Farmers and contractors who run skid steer loaders and tractors need a replacement engine coolant water pump for their four- or six-cylinder diesel. It plugs into a cavity of the engine block, which already forms the inlet, the volute and the outlet. The flat back of the engine's multi-rib belt drives it.

A spare-parts maker will build 40,000 a year. It is a mid-priced part: buyers compare prices, but a failed pump stops the machine. Nothing may need adjusting. When the shaft seal wears out, the leak must show outside, clear of the belt, and must not reach the bearings.

Depths and heights are from the block face and the shaft axis.

| Item | Target or limit |
|---|---|
| Block bore | 74.5 mm H8, parallel for 4 mm, then the volute opens |
| Block threads | two M8, 68 mm to one side and 62 mm to the other, 2 mm above the axis; tightened to 24 Nm |
| Block wall facing the impeller | cone, 12.4 mm deep at 80 mm diameter, 31.2 mm deep at 40 mm |
| Running gap to that cone | 0.2 to 1.7 mm |
| Belt | 8PK (ISO 9981), 28.5 mm wide, centred 57.25 mm in front of the face, on an 80 mm smooth pulley |
| Pulley run-out | 0.2 mm at most |
| Room | 165 x 105 mm on the face, 95 mm in front |
| Mass | 2.3 kg at most |
| Speed | 1,600 to 5,000 rpm, anticlockwise seen from the belt side |
| Delivery at 5,000 rpm | 180 l/min at 1.3 bar |
| Belt pull | 1,000 N, upward |
| Cold-start torque | 10 Nm |
| Coolant | half glycol, -40 to 110 °C, 2.5 bar at most |
| Air test | no leak at 2 bar |
| Life | 5,000 hours |

---

## What two bolts have to hold

The bolts stand almost level with the shaft and the belt pulls upward, so the pull tips the pump about the line on which it is held least.

- Belt: 1,000 N × 57.25 mm = 57 Nm.
- Coolant inside an 89 mm seal line: 0.25 N/mm² × 6,220 mm² = 1,560 N. About the flange's edge, 47 mm out, that is 73 Nm.
- Bolts: 24 Nm / (0.2 × 8 mm) = 15 kN each. At 45 mm from that edge, the pair holds 1,350 Nm.

A rubber seal adds a push of its own, estimated at 2 kN or 94 Nm. The total is about 225 Nm, a sixth of what the bolts hold. The bolts keep the pump seated, but the flange bends between bolts 130 mm apart, so the seal must tolerate a little lift.

## Getting the bearing under the belt

The seal and a drain space behind it fill the first 24 mm in front of the block face. A pulley wholly in front of the bearing nose would need that nose to end by 43 mm, at the belt's inner edge. That leaves 19 mm for the bearing. I therefore make the pulley a cup that reaches back over the nose. The bearing then runs from 26.1 to 65 mm, and the belt line falls within its length.

| Choice | Taken | Rejected, and why |
|---|---|---|
| Bearing | sealed unit with integral shaft, 30 × 38.9 mm | separate shaft and two bearings: more seats, spacers and clips to make and fit |
| Housing metal | grey iron | aluminium: from 20 to 110 °C a 30 mm bore grows 0.03 mm more than the steel ring, which is the whole press fit |
| Block joint | rubber ring in a face groove, metal to metal | flat gasket: poorly loaded far from the two bolts, and its thickness shifts the impeller. O-ring round the pilot: a 2.4 mm groove and two 1 mm lands need 4.4 mm, and the bore has 4 mm |
| Shaft seal | spring-loaded face seal | rubber lip: it would rub at 4 m/s in hot coolant under pressure |
| Pulley | cast and turned | drawn sheet: a 2.5 mm collar sees about 340 MPa hoop stress at the tight end of the fit, and soft drawing steel yields near 200 |

## A leak that shows before it harms

A chamber 7 mm long separates the seal from the bearing. It opens into a pocket in a lobe on the underside. The pocket holds about 2 ml, so normal seepage can evaporate.

More than that overflows through a 5 mm hole, which slopes down at 28° through the lobe's flank. The overflow edge is 21.8 mm below the axis and the bearing ring reaches down only 15 mm, so coolant standing in the pocket stays off the bearing. With the pump rolled by 20°, the edge is still 21.8 × cos 20° − 14 × sin 20° = 15.7 mm below the axis. The hole's edge is 15 mm behind the pulley. A second 5 mm hole at the top vents the chamber.

## Housing and block joint

A 74.5 mm h8 pilot, 3 mm long, centres the pump. The groove is 89 mm outside and 4 mm deep. The ring is 4.8 mm high, so it is squeezed by 17% once the metal faces meet. It is 90.5 mm across when free, so it grips the outer wall and stays in place during fitting. Its volume fills 84% of the groove, which leaves room for hot rubber.

Iron 4.5 mm thick backs the groove's outer edge, and a 20° cone thickens it inward. Two 10 mm gussets run from the nose toward the bolts and stop about 9 mm short of the bolt centres, for a socket. The bolt seats are 11.5 mm thick.

The belt loads the nose lightly: 1,000 N × 27.75 mm over a section modulus of 7,180 mm³ gives 4 MPa at its root. The bearing's press fit adds hoop stress, at most 0.0365 / 30 × 110,000 MPa = 134 MPa if the bearing's ring did not give. In the flange, the ears' bending governs. I estimate up to 80 MPa at the short gusset's toe, against 250 MPa for the iron.

## Impeller and its running gap

The tip speed is π × 0.073 m × 5,000 / 60 = 19.1 m/s. With coolant at 1,050 kg/m³, ρu² is 3.8 bar. A small open impeller gives roughly half of that, so 73 mm should deliver 1.3 bar, and it still passes the 74.5 mm bore.

Seven flat vanes stand 18.5 mm off the axis, so they lean back 30° at the rim. Flat, drafted vanes come out of a two-part mould without slides. The price is the gap. A straight edge on an offset vane sweeps a hollow curve, not a cone, so the gap is about 0.6 mm at both ends and 1.2 mm halfway.

Three places set the impeller's depth: the lip in the nose (±0.05 mm), the shaft's shoulder (±0.1 mm) and the moulded vane edges (±0.1 mm). With 0.1 mm of bearing play, that leaves about 0.3 to 1.5 mm before run-out.

## Torque without keys

The pulley and the impeller are both pressed on the shaft.

- **Pulley:** at the loosest fit, 0.014 mm, the pressure is about 60 MPa. Then 0.12 × 60 × π × 15.9² / 2 × 14.9 mm gives about 40 Nm.
- **Impeller:** resin would creep off a press fit, so a steel insert takes it. At 0.016 mm it holds over 20 Nm, and its knurl drives the resin.

## Materials and processes at 40,000 a year

| Piece | Material | Process | What it asks of the shape |
|---|---|---|---|
| Housing | grey cast iron | sand cast round one core, turned, milled, drilled | 1.5° draft, rounded roots; flange face, pilot, lip and both seats cut in one chucking |
| Pulley | ductile iron GJS-600 | sand cast, turned all over | rim 5.75 mm or more; belt face and bore finished together |
| Impeller | PPS-GF40 | injection moulded round the insert | 1° draft, most walls near 2.5 mm, no undercut outside the insert |
| Hub insert | stainless steel 420 | turned from bar, knurled | steps that lock it in the resin |
| Sealing ring | EPDM | compression moulded | plain section, parted at mid-height so flash stays off the sealing faces |

The bearing and the face seal are bought complete. The seal is a standard 5/8 inch cartridge for a 36.45 mm bore.

## Order of assembly

1. Mould the impeller round its insert and face off the gate.
2. Press the bearing in from the wet side, by its outer ring, down to the lip.
3. Press the seal in from the same side, with the shaft supported.
4. Support the shaft's wet end. Press the pulley on with a flat ram until it is flush with the shaft's end, which sets the belt line.
5. Support the pulley end. Press the impeller on by its insert, down to the shaft's shoulder.
6. Spin, gauge and air-test the pump, then pack it with the ring loose beside it.

## Check against the brief

| Target | Verdict |
|---|---|
| Block bore and threads | met: 74.5 mm h8 pilot, 9 mm holes at 68 and 62 mm |
| Running gap | to be tested: about 0.3 to 1.5 mm over axial tolerance and play, but the impeller's run-out still comes off the low end |
| Belt line and pulley | met: 57.25 mm, 80 mm diameter, 36.9 mm of flat face |
| Run-out 0.2 mm | to be tested on the assembled shaft |
| Room | met: 146 × 94 mm, 85.5 mm in front |
| Mass 2.3 kg | met: 1.95 kg |
| Speed and delivery | to be tested in the block's volute |
| Belt pull | to be tested: strain at the gussets, lift at the flange |
| Cold start 10 Nm | press fits met, at 40 and 20 Nm; the resin's hold on the knurl to be tested; belt grip to be tested too, since 0.3 × 1,000 N × 40 mm gives only 12 Nm |
| Coolant, temperature, air test | to be tested |
| Leak shows, clear of belt and bearing | met by layout for coolant in the pocket; flow to be tested, and creep along the shaft, which would call for a slinger |
| Life 5,000 hours | to be tested, once the bearing's rated life under the belt is worked out from its maker's load ratings |
| Nothing to adjust | met: lip, shoulder and flush pulley set the depths, and the pilot centres the pump |
| Mid-range price | not costed: needs quotes at 40,000 a year, set against rival pumps |

Weak spots:

- The insert reaches an estimated 540 MPa at its tightest fit, against 600 MPa proof. The pulley hub reaches about 334 against 370. Both bores need H6 reaming. These margins stay open until the stresses are worked out with heat and the belt's bending; if they fail, the bores must be larger, as both fits have torque to spare.
- The flange's edge lifts an estimated 0.1 mm under load. The ring has 0.8 mm of squeeze when new; what remains after 5,000 hot hours is to be tested, and if it is too little the flange must be thicker.
- Only 3.2 mm of iron is left outside the bolt holes at their seats, and about 2.5 mm outside the groove. The foundry has yet to be asked whether it can hold both.
- The pulley weighs about 0.6 kg, nearly a third of the pump.
- The seal faces need coolant, so the pump must never run dry, and a note in the box must tell the fitter so. A worn pump is replaced whole.

design.py (build123d, millimetres) builds the pieces and their assembly, and ends with product, the parts list, where each made piece names the folder of its shop programs. Its other words: bodies: what moves as one, the first standing still; joins: how the copies of a body hold; joints: a tree, each at 0 in the pose drawn; order: each copy with the way it comes from, and how far; show: about six seconds of the product at work; stands: false if it is held, hung or bolted down; mounted: what a wall, door or bench holds; beside: lies by the product; part_of: the larger machine; yearly: how many are made in a year; spec: the ratings, loads, sizes and flows of such a product; tolerances: datums, sizes and fits that matter, by piece.

FILE: design.py
"""Belt-driven plug-in coolant pump of a diesel engine, with its block sealing ring."""
import math

from build123d import *

# Pump axes: z runs along the shaft from the flange face to the pulley; -y is down on the engine.

# Housing: the faces that meet the engine block
BOLT_SPAN, LONG_EAR, BOLT_OFFSET = 130, 68, 2  # unequal ears: it fits one way only
BOLTS = [(LONG_EAR, BOLT_OFFSET), (LONG_EAR - BOLT_SPAN, BOLT_OFFSET)]
BOLT_HOLE = 9  # ISO 273 medium, M8
FLANGE_R, FLANGE_T, EAR_R, EAR_T = 47, 8.5, 8, 11.5
PILOT_D, PILOT_H = 74.5, 3  # ISO 286 h8 spigot for the block's H8 bore
GROOVE_D, GROOVE_DEPTH = 89, 4
GROOVE_CORNER = 0.4
GROOVE_BORE = PILOT_D + 0.4  # the groove is milled, so its inner wall keeps clear of the turned pilot
EDGE = 0.5

# Housing: the cast body
DRAFT, CAST_FILLET, FLANGE_ROUND = 1.5, 3, 1
DRUM_R, LOBE_R, LOBE_FLANK, LOBE_CORNER, BODY_END = 30.5, 42, 19, 7, 29.5
BACKING_R, BACKING_SLOPE = 45, 20  # cone that backs the groove
RIB_T, RIB_HEAD, RIB_ROUND, RIB_ROOT = 10, (18, 50), 2, 2  # a gusset toward each ear; head and knee are (x, z)
RIB_KNEE, RIB_BEND, RIB_TOE = (36, 25), 20, 10  # each gusset bends and runs on to just clear of an M8 flange bolt's socket
NOSE_R = 22.5
NOSE_END = 67
NECK_D, NECK_L = 40, 17  # turned end of the nose

# Housing: the inside
RECESS_D, RECESS_FLOOR_D, SEAL_SEAT = 64, 54, 8
SEAL_BORE = 36.45  # 1.435 in seat of a 5/8 in water pump seal
BEARING_BORE = 29.97  # middle of 30 R6
BEARING_SEAT, LIP_BORE = 65, 27  # the outer ring is pressed from the wet side against a lip
LEAD_IN, LEAD_IN_L = 0.6, 2
CHAMBER_D, CHAMBER_Z, CHAMBER_H = 41, 17, 7  # cored weep chamber between seal and bearing
POCKET_R, POCKET_W, POCKET_CORNER = 36, 28, 4  # its pocket in the lobe holds 2 ml to evaporate
DRAIN_D, DRAIN_Y, DRAIN_SLOPE = 5, -19, 28  # the pocket overflows down through the lobe's flank, away from the belt
DRAIN_Z = CHAMBER_Z + CHAMBER_H / 2
DRAIN = Plane((-POCKET_W / 2, DRAIN_Y, DRAIN_Z), z_dir=Vector(-1, 0, 0).rotate(Axis.Z, DRAIN_SLOPE))

BEARING_D, BEARING_L, SHAFT_D, BEARING_PLAY = 30, 38.9, 15.918, 0.03
SHAFT_TIP_D, SHAFT_TIP, SHAFT_CHAMFER, CENTRE_MARK = 12.04, -20.5, 0.8, 1
SHAFT_STEP = -3.5  # the shoulder that the hub insert is pressed against; the bearing's maker holds it to 0.1 from the outer ring's end

# Face seal cartridge for a 5/8 in shaft; heights are from its seat
CUP_D, CUP_DEPTH, CUP_FLANGE_D, SHELL_T = 36.54, 8, 41, 0.5
BELLOWS_D, CARBON_D, CARBON_BORE, SEAT_RING_D = 30, 24, 19, 29
BELLOWS_H, FACE_H, SEAL_H, SLEEVE_BORE = 4.5, 6, 10, 15.88

# Pulley: its heavy, square-cornered rim is cast and turned; it takes the back of an 8PK belt (ISO 9981)
PULLEY_D, PULLEY_W, PULLEY_Z, PULLEY_MOUTH_D, PULLEY_CHAMFER = 80, 38.5, 38, 68.5, 0.8
WEB_T, PULLEY_DRAFT = 7.5, 2  # the inside is turned too, for balance
PULLEY_HUB_D, PULLEY_HUB_OUT, PULLEY_HUB_FILLET = 32, 9, 1
PULLEY_BORE = 15.885  # 5/8 in reamer 0.01 over; H6 on h5 is 0.014 to 0.033 tight, so the hub stays elastic
SHAFT_END = PULLEY_Z + PULLEY_W + PULLEY_HUB_OUT  # flush with the hub: a flat ram stops on it and so sets the belt line

# Impeller: heights are from the back of its disc
IMPELLER_D, DISC_T, MOULD_DRAFT = 73, 2.5, 1
CONE_D, CONE_H, HUB_D, HUB_H = 54, 10, 24, 12.5
BACK_HUB_D, HUB_BACK, DISH_DEPTH = 26, -1, 6.5  # the hub behind the cone
IMPELLER_Z = SHAFT_STEP + HUB_BACK
VANES, VANE_PHASE, VANE_OFFSET, VANE_T = 7, 38.7, 18.5, 2.6
TIP_H, PEAK_H, PEAK_AT, HEEL_AT, PEAK_ROUND = 10, 26.5, 7.5, -3.5, 3.5  # "at": along the vane from its point nearest the axis
TIP_AT = math.sqrt((IMPELLER_D / 2) ** 2 - VANE_OFFSET ** 2)
VANE_ROUND, ROOT_FILLET, CONE_BLEND = 0.6, 0.8, 10

# Hub insert: its thin nose is bored clear of the shaft, so only the thick body is stretched
INSERT_NOSE_D, RELIEF_D = 15, 12.6
INSERT_NOSE_L, RELIEF_L, INSERT_CHAMFER = 3.5, 3, 0.3
INSERT_D, INSERT_TAIL_D, INSERT_TAIL_L, INSERT_ROUND = 20, 18, 2, 0.8  # knurled body and its plain tail
INSERT_BORE = 12.005  # 12 mm reamer 0.005 over; H6 on h5 is 0.016 to 0.035 tight

# Sealing ring: 1.7% larger than the groove, whose outer wall holds it; squeezed 17%, it fills 84% of the groove
RING_D, RING_W, RING_H = 90.5, 4.7, 4.8
RING_AT = (-67.5, 4.5)  # supplied loose; it goes into the groove when the pump is fitted

ON_BASE = (Align.CENTER, Align.CENTER, Align.MIN)


def tan(degrees):
    return math.tan(math.radians(degrees))


def polar(radius, degrees, centre=(0, 0)):
    return centre[0] + radius * math.cos(math.radians(degrees)), centre[1] + radius * math.sin(math.radians(degrees))


def side_angle(bolt, hand):
    """The way that a straight side of the flange faces, between its round middle and that ear."""
    return math.degrees(math.atan2(bolt[1], bolt[0]) + hand * math.acos((FLANGE_R - EAR_R) / math.hypot(*bolt)))


def turned(points):
    """A solid of revolution about z from (radius, z) points."""
    with BuildPart() as solid:
        with BuildSketch(Plane.XZ):
            Polygon(*points, align=None)
        revolve(axis=Axis.Z)
    return solid.part


def rim(part, radius, z):
    """The round edge of that radius at that height."""
    return part.edges().filter_by(GeomType.CIRCLE).filter_by(lambda e: abs(e.radius - radius) < 0.01 and abs(e.arc_center.Z - z) < 0.01)


def flange_outline():
    with BuildSketch() as outline:
        Circle(FLANGE_R)
        for bolt in BOLTS:
            a, b = side_angle(bolt, -1), side_angle(bolt, 1)
            Polygon((0, 0), polar(FLANGE_R, a), polar(EAR_R, a, bolt), polar(EAR_R, b, bolt), polar(FLANGE_R, b), align=None)
        with Locations(*BOLTS):
            Circle(EAR_R)
    return outline.sketch


def flange():
    """The diamond plate."""
    with BuildPart() as plate:
        extrude(flange_outline(), amount=FLANGE_T, taper=DRAFT)
        fillet(plate.edges().group_by(Axis.Z)[-1], FLANGE_ROUND)
    return plate.part


def bosses():
    """A raised seat for each bolt's head; it runs on to the body as a pad under the gusset."""
    foot = EAR_R + EDGE
    with BuildSketch(Plane.YZ) as half:
        Polygon((0, 0), (3 * foot, 0), (foot, FLANGE_T + EDGE), (foot - EDGE / 2, EAR_T), (0, EAR_T), align=None)
        fillet(half.vertices().sort_by(Axis.X)[-2], CAST_FILLET)
    with BuildPart() as pair:
        for x, y in BOLTS:
            revolve(Pos(x, y) * half.sketch, Axis((x, y, 0), (0, 0, math.copysign(1, -x))), 180)
        extrude(Pos(*BOLTS[1]) * (half.sketch + mirror(half.sketch, Plane.XZ, mode=Mode.PRIVATE)), amount=BOLT_SPAN, dir=(1, 0, 0))
        extrude(flange_outline(), amount=2 * EAR_T, taper=DRAFT, mode=Mode.INTERSECT)
    return pair.part


def ribs():
    """Two gussets on the line of the bolts, steep at the nose, which run out beside the bolts' heads."""
    sides = []
    for x, _ in BOLTS:
        toe = abs(x) - RIB_TOE
        side = [(toe + (toe - RIB_KNEE[0]) / (RIB_KNEE[1] - EAR_T), EAR_T - 1), RIB_KNEE, RIB_HEAD]
        sides.append([(math.copysign(r, x), z) for r, z in side])
    with BuildPart() as pair:
        with BuildSketch(Plane.XZ.offset(-BOLT_OFFSET)) as profile:
            Polygon(*sides[0], *sides[1][::-1], align=None)
            fillet(profile.vertices().group_by(Axis.Y)[1], RIB_BEND)
        extrude(amount=RIB_T, both=True)
        with BuildSketch():
            with Locations((0, BOLT_OFFSET)):
                Rectangle(2 * LONG_EAR, RIB_T)
        extrude(amount=NOSE_END, taper=DRAFT, mode=Mode.INTERSECT)
        fillet(pair.edges().filter_by(lambda e: abs((e % 0).Z) > 0.1), RIB_ROUND)
    return pair.part


def housing_casting():
    """The outside of the housing behind the flange face, as cast."""
    with BuildPart() as casting:
        with BuildSketch(Plane.XY.offset(FLANGE_T)) as plan:  # drum with its weep lobe
            Circle(DRUM_R)
            Polygon(polar(DRUM_R, 180 + LOBE_FLANK), (0, -DRUM_R / math.sin(math.radians(LOBE_FLANK))), polar(DRUM_R, -LOBE_FLANK), align=None)
            Circle(LOBE_R, mode=Mode.INTERSECT)
            fillet(plan.vertices().filter_by(lambda v: v.Y < -DRUM_R), LOBE_CORNER)
        extrude(amount=BODY_END - FLANGE_T, taper=DRAFT)
        fillet(casting.edges().group_by(Axis.Z)[-1], CAST_FILLET)
        with BuildSketch(Plane.XY.offset(BODY_END)):  # bearing nose
            Circle(NOSE_R)
        extrude(amount=NOSE_END - BODY_END, taper=DRAFT)
        fillet(rim(casting, NOSE_R, BODY_END), CAST_FILLET)
        add(turned([(0, FLANGE_T), (BACKING_R, FLANGE_T), (0, FLANGE_T + BACKING_R * tan(BACKING_SLOPE))]))
        fillet(casting.edges(Select.NEW).filter_by(lambda e: e.center().Z > FLANGE_T + EDGE), CAST_FILLET)
        add([flange(), bosses()])
        add(ribs())
        fillet(casting.edges(Select.NEW), RIB_ROOT)
    return casting.part


def weep_chamber():
    with BuildPart() as chamber:
        with BuildSketch(Plane.XY.offset(CHAMBER_Z)) as plan:
            Rectangle(POCKET_W, POCKET_R, align=(Align.CENTER, Align.MAX))
            Circle(POCKET_R, mode=Mode.INTERSECT)
            Circle(CHAMBER_D / 2)
            fillet(plan.vertices().filter_by(lambda v: v.Y < -1), POCKET_CORNER)
        extrude(amount=CHAMBER_H)
        fillet(chamber.edges().filter_by(Plane.XY), CAST_FILLET)
    return chamber.part


def make_housing():
    chamber_end, bore = CHAMBER_Z + CHAMBER_H, BEARING_BORE / 2
    with BuildPart() as housing:
        add(housing_casting())
        with BuildSketch():  # pilot
            Circle(PILOT_D / 2)
        extrude(amount=-PILOT_H)
        with BuildSketch():  # ring groove
            Circle(GROOVE_D / 2)
            Circle(GROOVE_BORE / 2, mode=Mode.SUBTRACT)
        extrude(amount=GROOVE_DEPTH, mode=Mode.SUBTRACT)
        fillet(rim(housing, GROOVE_D / 2, GROOVE_DEPTH) + rim(housing, GROOVE_BORE / 2, GROOVE_DEPTH), GROOVE_CORNER)
        chamfer(rim(housing, GROOVE_D / 2, 0), EDGE / 2)
        with BuildSketch(Plane.XY.offset(NOSE_END)):  # neck
            Circle(DRUM_R)
            Circle(NECK_D / 2, mode=Mode.SUBTRACT)
        extrude(amount=-NECK_L, mode=Mode.SUBTRACT)
        add(turned([(0, -PILOT_H), (RECESS_D / 2, -PILOT_H), (RECESS_FLOOR_D / 2, SEAL_SEAT), (SEAL_BORE / 2, SEAL_SEAT), (SEAL_BORE / 2, DRAIN_Z), (bore + LEAD_IN, DRAIN_Z),
                    (bore + LEAD_IN, chamber_end), (bore, chamber_end + LEAD_IN_L), (bore, BEARING_SEAT), (LIP_BORE / 2, BEARING_SEAT), (LIP_BORE / 2, NOSE_END), (0, NOSE_END)]),
            mode=Mode.SUBTRACT)
        chamfer(rim(housing, PILOT_D / 2, -PILOT_H) + rim(housing, NECK_D / 2, NOSE_END) + rim(housing, SEAL_BORE / 2, SEAL_SEAT), EDGE)
        add(weep_chamber(), mode=Mode.SUBTRACT)
        with Locations(*BOLTS):
            Hole(BOLT_HOLE / 2)
        with BuildSketch(DRAIN.offset(-DRAIN_D)):  # drain
            Circle(DRAIN_D / 2)
        extrude(amount=POCKET_W, mode=Mode.SUBTRACT)
        with BuildSketch(Plane.XZ):  # vent
            with Locations((0, DRAIN_Z)):
                Circle(DRAIN_D / 2)
        extrude(amount=-DRUM_R, mode=Mode.SUBTRACT)
    return housing.part


def make_pulley():
    floor, end = PULLEY_W - WEB_T, PULLEY_W + PULLEY_HUB_OUT
    floor_r, hub_r = PULLEY_MOUTH_D / 2 - floor * tan(PULLEY_DRAFT), PULLEY_HUB_D / 2
    with BuildPart() as pulley:
        add(turned([(PULLEY_MOUTH_D / 2, 0), (PULLEY_D / 2, 0), (PULLEY_D / 2, PULLEY_W), (hub_r, PULLEY_W), (hub_r, end), (PULLEY_BORE / 2, end),
                    (PULLEY_BORE / 2, floor), (floor_r, floor)]))
        fillet(rim(pulley, floor_r, floor), CAST_FILLET)
        fillet(rim(pulley, hub_r, PULLEY_W), PULLEY_HUB_FILLET)
        chamfer(rim(pulley, PULLEY_D / 2, 0) + rim(pulley, PULLEY_D / 2, PULLEY_W) + rim(pulley, hub_r, end) + rim(pulley, PULLEY_BORE / 2, floor), PULLEY_CHAMFER)
    return pulley.part


def insert_outside():
    nose, body, tail = INSERT_NOSE_D / 2, INSERT_D / 2, INSERT_TAIL_D / 2
    back, front = HUB_BACK + INSERT_TAIL_L, HUB_H - INSERT_NOSE_L
    with BuildPart() as outside:
        add(turned([(0, HUB_BACK), (tail, HUB_BACK), (tail, back), (body, back), (body, front), (nose, front), (nose, HUB_H), (0, HUB_H)]))
        fillet(rim(outside, body, back) + rim(outside, body, front), INSERT_ROUND)
    return outside.part


def make_hub_insert():
    with BuildPart() as insert:
        add(insert_outside())
        with Locations((0, 0, HUB_H)):
            CounterBoreHole(INSERT_BORE / 2, RELIEF_D / 2, RELIEF_L)
        chamfer(rim(insert, INSERT_BORE / 2, HUB_BACK), INSERT_CHAMFER)
    return insert.part


def vane():
    """A flat, drafted blade that stands off the axis; its front edge follows the cone of the block."""
    past = TIP_AT + VANE_T
    with BuildPart() as blade:
        with BuildSketch(Plane.YZ.offset(VANE_OFFSET)) as side:
            Polygon((HEEL_AT, 0), (past, 0), (past, TIP_H - VANE_T * (PEAK_H - TIP_H) / (TIP_AT - PEAK_AT)), (PEAK_AT, PEAK_H), (HEEL_AT, DISC_T), align=None)
            fillet(side.vertices().sort_by(Axis.Y)[-1], PEAK_ROUND)
        extrude(amount=VANE_T, both=True)
        with BuildSketch():
            with Locations((VANE_OFFSET, 0)):
                Rectangle(VANE_T, 2 * IMPELLER_D)
        extrude(amount=PEAK_H, taper=MOULD_DRAFT, mode=Mode.INTERSECT)
        fillet(blade.edges().filter_by(lambda e: e.length > VANE_T and min(v.Z for v in e.vertices()) > 1), VANE_ROUND)
    return blade.part


def back_hub_r(z):
    return BACK_HUB_D / 2 - (DISH_DEPTH - z) * tan(MOULD_DRAFT)


def impeller_dish():
    """The hollow behind the cone, which keeps the wall even."""
    with BuildPart() as dish:
        add(turned([(back_hub_r(0), 0), (CONE_D / 2 - 1, 0), (BACK_HUB_D / 2, DISH_DEPTH)]))
        fillet(rim(dish, BACK_HUB_D / 2, DISH_DEPTH), ROOT_FILLET)
    return dish.part


def make_impeller():
    r, hub_top = IMPELLER_D / 2, HUB_D / 2 - (HUB_H - CONE_H) * tan(MOULD_DRAFT)
    blade, past = vane(), r + 2 * DISC_T
    with BuildPart() as impeller:
        add(turned([(0, 0), (past, 0), (past, DISC_T), (CONE_D / 2, DISC_T), (HUB_D / 2, CONE_H), (hub_top, HUB_H), (0, HUB_H)]))
        fillet(rim(impeller, CONE_D / 2, DISC_T), CONE_BLEND)
        fillet(rim(impeller, HUB_D / 2, CONE_H) + rim(impeller, hub_top, HUB_H), ROOT_FILLET)
        with PolarLocations(0, VANES, VANE_PHASE):
            add(blade)
        fillet(impeller.edges(Select.NEW).filter_by(lambda e: min(v.Z for v in e.vertices()) > 1), ROOT_FILLET)
        with BuildSketch():  # one drafted rim for the disc and the vanes' tips
            Circle(r)
        extrude(amount=PEAK_H, taper=MOULD_DRAFT, mode=Mode.INTERSECT)
        add(impeller_dish(), mode=Mode.SUBTRACT)
        add(turned([(0, HUB_BACK), (back_hub_r(HUB_BACK), HUB_BACK), (back_hub_r(0), 0), (0, 0)]))
        add(insert_outside(), mode=Mode.SUBTRACT)
    return impeller.part


def make_sealing_ring():
    with BuildPart() as ring:
        with BuildSketch():
            Circle(RING_D / 2)
            Circle(RING_D / 2 - RING_W, mode=Mode.SUBTRACT)
        extrude(amount=RING_H)
    return ring.part


def make_bearing_ring():
    with BuildPart() as ring:
        Cylinder(BEARING_D / 2, BEARING_L, align=(Align.CENTER, Align.CENTER, Align.MAX))
        chamfer(ring.edges().filter_by(GeomType.CIRCLE), EDGE)
        Hole(SHAFT_D / 2 + BEARING_PLAY)
    return ring.part


def make_bearing_shaft():
    tip, main = SHAFT_TIP_D / 2, SHAFT_D / 2
    with BuildPart() as shaft:
        add(turned([(0, SHAFT_TIP + CENTRE_MARK / 2), (CENTRE_MARK / 2, SHAFT_TIP), (tip, SHAFT_TIP), (tip, SHAFT_STEP), (main, SHAFT_STEP),
                    (main, SHAFT_END), (0, SHAFT_END)]))
        chamfer(rim(shaft, tip, SHAFT_TIP) + rim(shaft, main, SHAFT_STEP) + rim(shaft, main, SHAFT_END), SHAFT_CHAMFER)
    return shaft.part


def make_seal_cup():
    """The standing half: cup, spring, bellows and carbon ring."""
    return turned([(CARBON_BORE / 2, -CUP_DEPTH), (CUP_D / 2, -CUP_DEPTH), (CUP_D / 2, 0), (CUP_FLANGE_D / 2, 0), (CUP_FLANGE_D / 2, SHELL_T), (BELLOWS_D / 2, SHELL_T),
                   (BELLOWS_D / 2, BELLOWS_H), (CARBON_D / 2, BELLOWS_H), (CARBON_D / 2, FACE_H), (CARBON_BORE / 2, FACE_H)])


def make_seal_sleeve():
    """The turning half: sleeve, drive cup and carbide ring."""
    bore = SLEEVE_BORE / 2
    return turned([(bore, -CUP_DEPTH), (bore + SHELL_T, -CUP_DEPTH), (bore + SHELL_T, FACE_H), (SEAT_RING_D / 2, FACE_H), (SEAT_RING_D / 2, SEAL_H), (bore, SEAL_H)])


ROLL = 62.5
FLANGE_FOOT = FLANGE_R - FLANGE_T * tan(DRAFT)
TILT = math.degrees(math.atan2(FLANGE_FOOT - PULLEY_D / 2, PULLEY_Z + PULLEY_W - PULLEY_CHAMFER - FLANGE_T))
HEIGHT = FLANGE_FOOT * math.cos(math.radians(TILT)) + FLANGE_T * math.sin(math.radians(TILT))
PUMP = Pos(0, 0, HEIGHT) * Rot(0, 90 + TILT, 0) * Rot(0, 0, -ROLL)
WET_SIDE = Rot(180, 0, 0)


def at(x, y, z):
    """A point of the pump, in the frame of the floor."""
    return tuple((PUMP * Pos(x, y, z)).position)


def way(x, y, z):
    return tuple(Vector(at(x, y, z)) - Vector(at(0, 0, 0)))


if __name__ == "__main__":
    assembly = Compound(children=[
        PUMP * make_housing(),  # Housing-1
        PUMP * Pos(0, 0, BEARING_SEAT) * make_bearing_ring(),  # Bearing outer ring-1
        PUMP * make_bearing_shaft(),  # Bearing shaft-1
        PUMP * Pos(0, 0, SEAL_SEAT) * WET_SIDE * make_seal_cup(),  # Face seal cup-1
        PUMP * Pos(0, 0, SEAL_SEAT) * WET_SIDE * make_seal_sleeve(),  # Face seal sleeve-1
        PUMP * Pos(0, 0, PULLEY_Z) * make_pulley(),  # Pulley-1
        PUMP * Pos(0, 0, IMPELLER_Z) * WET_SIDE * make_hub_insert(),  # Hub insert-1
        PUMP * Pos(0, 0, IMPELLER_Z) * WET_SIDE * make_impeller(),  # Impeller-1
        Pos(*RING_AT) * make_sealing_ring(),  # Sealing ring-1
    ])

BEARING = "water pump bearing with integral shaft, ball and roller, sealed, 15.918 x 30 x 38.9, shaft seats ground h5"
SEAL = "water pump mechanical face seal 5/8 in x 36.45, carbon on silicon carbide, HNBR bellows, sealant-coated cup"
TO_PULLEY, TO_BLOCK = way(0, 0, 1), way(0, 0, -1)
VANE_EDGE = (Rot(0, 0, VANE_PHASE) * Pos(VANE_OFFSET, (PEAK_AT + TIP_AT) / 2, (PEAK_H + TIP_H) / 2)).position  # sets the gap to the block

product = {
    "name": "Engine coolant water pump",
    "yearly": 40000,
    "part_of": "diesel engine",
    "pieces": {
        "Housing": {"folder": "housing", "material": "cast iron", "finish": "cast iron"},  # grey iron, EN-GJL-250
        "Pulley": {"folder": "pulley", "material": "ductile iron GJS-600", "finish": "bright steel", "inside": "black paint"},  # the bright outside is turned iron, oiled
        "Impeller": {"folder": "impeller", "material": "PPS-GF40", "finish": "#4a352f plastic"},
        "Hub insert": {"folder": "hub_insert", "material": "stainless steel 420", "finish": "stainless steel"},  # 1.4021 bar as sold, +QT800: 600 MPa proof
        "Sealing ring": {"folder": "sealing_ring", "material": "rubber EPDM", "finish": "black rubber"},
        "Bearing outer ring": {"bought": BEARING, "material": "bearing steel 100Cr6", "finish": "steel", "grams": 110},
        "Bearing shaft": {"bought": BEARING, "material": "bearing steel 100Cr6", "finish": "steel", "grams": 150},
        "Face seal cup": {"bought": SEAL, "material": "stainless steel 304", "finish": "stainless steel", "grams": 18},  # also carbon and rubber
        "Face seal sleeve": {"bought": SEAL, "material": "stainless steel 304", "finish": "stainless steel", "grams": 9},  # also silicon carbide
    },
    "bodies": {
        "frame": ["Housing-1", "Bearing outer ring-1", "Face seal cup-1"],
        "rotor": ["Bearing shaft-1", "Face seal sleeve-1", "Pulley-1", "Hub insert-1", "Impeller-1"],
    },
    "joins": [
        ["Bearing outer ring-1", "Housing-1", "press"],
        ["Face seal cup-1", "Housing-1", "press"],
        ["Face seal sleeve-1", "Bearing shaft-1", "press"],
        ["Pulley-1", "Bearing shaft-1", "press"],
        ["Hub insert-1", "Bearing shaft-1", "press"],
        ["Impeller-1", "Hub insert-1", "overmould"],
    ],
    "joints": [{"name": "spin", "type": "hinge", "on": "frame", "moves": "rotor", "at": at(0, 0, BEARING_SEAT - BEARING_L / 2), "axis": TO_PULLEY}],
    "order": [
        {"put": ["Housing-1"]},
        {"put": ["Bearing outer ring-1", "Bearing shaft-1"], "from": TO_BLOCK, "travel": 95},
        {"put": ["Face seal cup-1", "Face seal sleeve-1"], "from": TO_BLOCK, "travel": 45},
        {"put": ["Pulley-1"], "from": TO_PULLEY, "travel": 55},
        {"group": "impeller", "steps": [{"put": ["Hub insert-1"]}, {"put": ["Impeller-1"], "from": TO_BLOCK, "travel": 20}]},  # not pushed on but moulded round the insert
        {"put": ["@impeller"], "from": TO_BLOCK, "travel": 25},
        {"put": ["Sealing ring-1"], "from": [0, 0, 1], "travel": 20},
    ],
    "show": [{"move": {"spin": 1440}, "seconds": 6, "steady": True}],
    "stands": False,
    "mounted": ["Housing-1"],
    "beside": ["Sealing ring-1"],
    "tolerances": {
        "Housing": {"general": "ISO 2768-mK", "datums": [[FLANGE_R + EAR_R, 0, 0], [PILOT_D / 2, 0, -PILOT_H / 2]], "features": [
            {"at": [PILOT_D / 2, 0, -PILOT_H / 2], "size": "h8"},
            {"at": [BEARING_BORE / 2, 0, BEARING_SEAT - BEARING_L / 2], "size": "JS6", "position": 0.05, "ra": 1.6},
            {"at": [(BEARING_BORE + LIP_BORE) / 4, 0, BEARING_SEAT], "place": 0.05},
            {"at": [SEAL_BORE / 2, 0, SEAL_SEAT + CUP_DEPTH / 2], "size": "H7", "position": 0.05, "ra": 0.8},
            {"at": [CUP_FLANGE_D / 2, 0, SEAL_SEAT], "place": 0.05},
            {"at": [GROOVE_D / 2, 0, GROOVE_DEPTH / 2], "size": "H10", "position": 0.2},
            {"at": [(GROOVE_D - RING_W) / 2, 0, GROOVE_DEPTH], "place": 0.05, "ra": 0.8},
            *({"at": [x + BOLT_HOLE / 2, y, EAR_T / 2], "position": 0.3} for x, y in BOLTS)]},
        "Pulley": {"general": "ISO 2768-mK", "features": [{"at": [PULLEY_BORE / 2, 0, PULLEY_W], "size": "H6"}, {"at": [PULLEY_D / 2, 0, PULLEY_W / 2], "position": 0.1}]},
        "Hub insert": {"general": "ISO 2768-mK", "datums": [[(INSERT_BORE + INSERT_TAIL_D) / 4, 0, HUB_BACK], [INSERT_BORE / 2, 0, HUB_H / 2]], "features": [
            {"at": [INSERT_BORE / 2, 0, HUB_H / 2], "size": "H6"},
            {"at": [(RELIEF_D + INSERT_NOSE_D) / 4, 0, HUB_H], "place": 0.03}]},
        "Impeller": {"datums": [[(INSERT_TAIL_D + BACK_HUB_D) / 4, 0, HUB_BACK], [INSERT_D / 2, 0, HUB_H / 2]], "features": [
            {"at": [IMPELLER_D / 2, 0, DISC_T / 2], "position": 0.2},
            {"at": tuple(VANE_EDGE), "place": 0.1}]},
        "Sealing ring": {"features": [{"at": [RING_D / 2, 0, RING_H / 2], "size": [-0.5, 0.5]}]},
    },
    "spec": {
        "use": "vehicle, wet", "celsius": [-40, 110], "rpm": 5000, "grams": 1950,
        "mates": [["Housing-1", f"holes {BOLT_SPAN}"], ["Housing-1", f"spigot {PILOT_D} h8"]],
        "loads": [  # bolted to the block, with the belt on
            {"on": "Pulley-1", "newtons": 1000, "way": way(0, 1, 0), "at": at(0, -PULLEY_D / 2, PULLEY_Z + PULLEY_W / 2)},  # belt pull
            {"joint": "spin", "newton_metres": 10},  # cold start
            {"in": "Housing-1", "bar": 2.5},
        ],
        "flows": [{"of": "glycol coolant", "bar": 0, "in": at(SHAFT_D * 0.8, 0, DRAIN_Z), "out": at(*DRAIN.offset(2 * DRAIN_D).origin), "bore": 4}],
    },
}
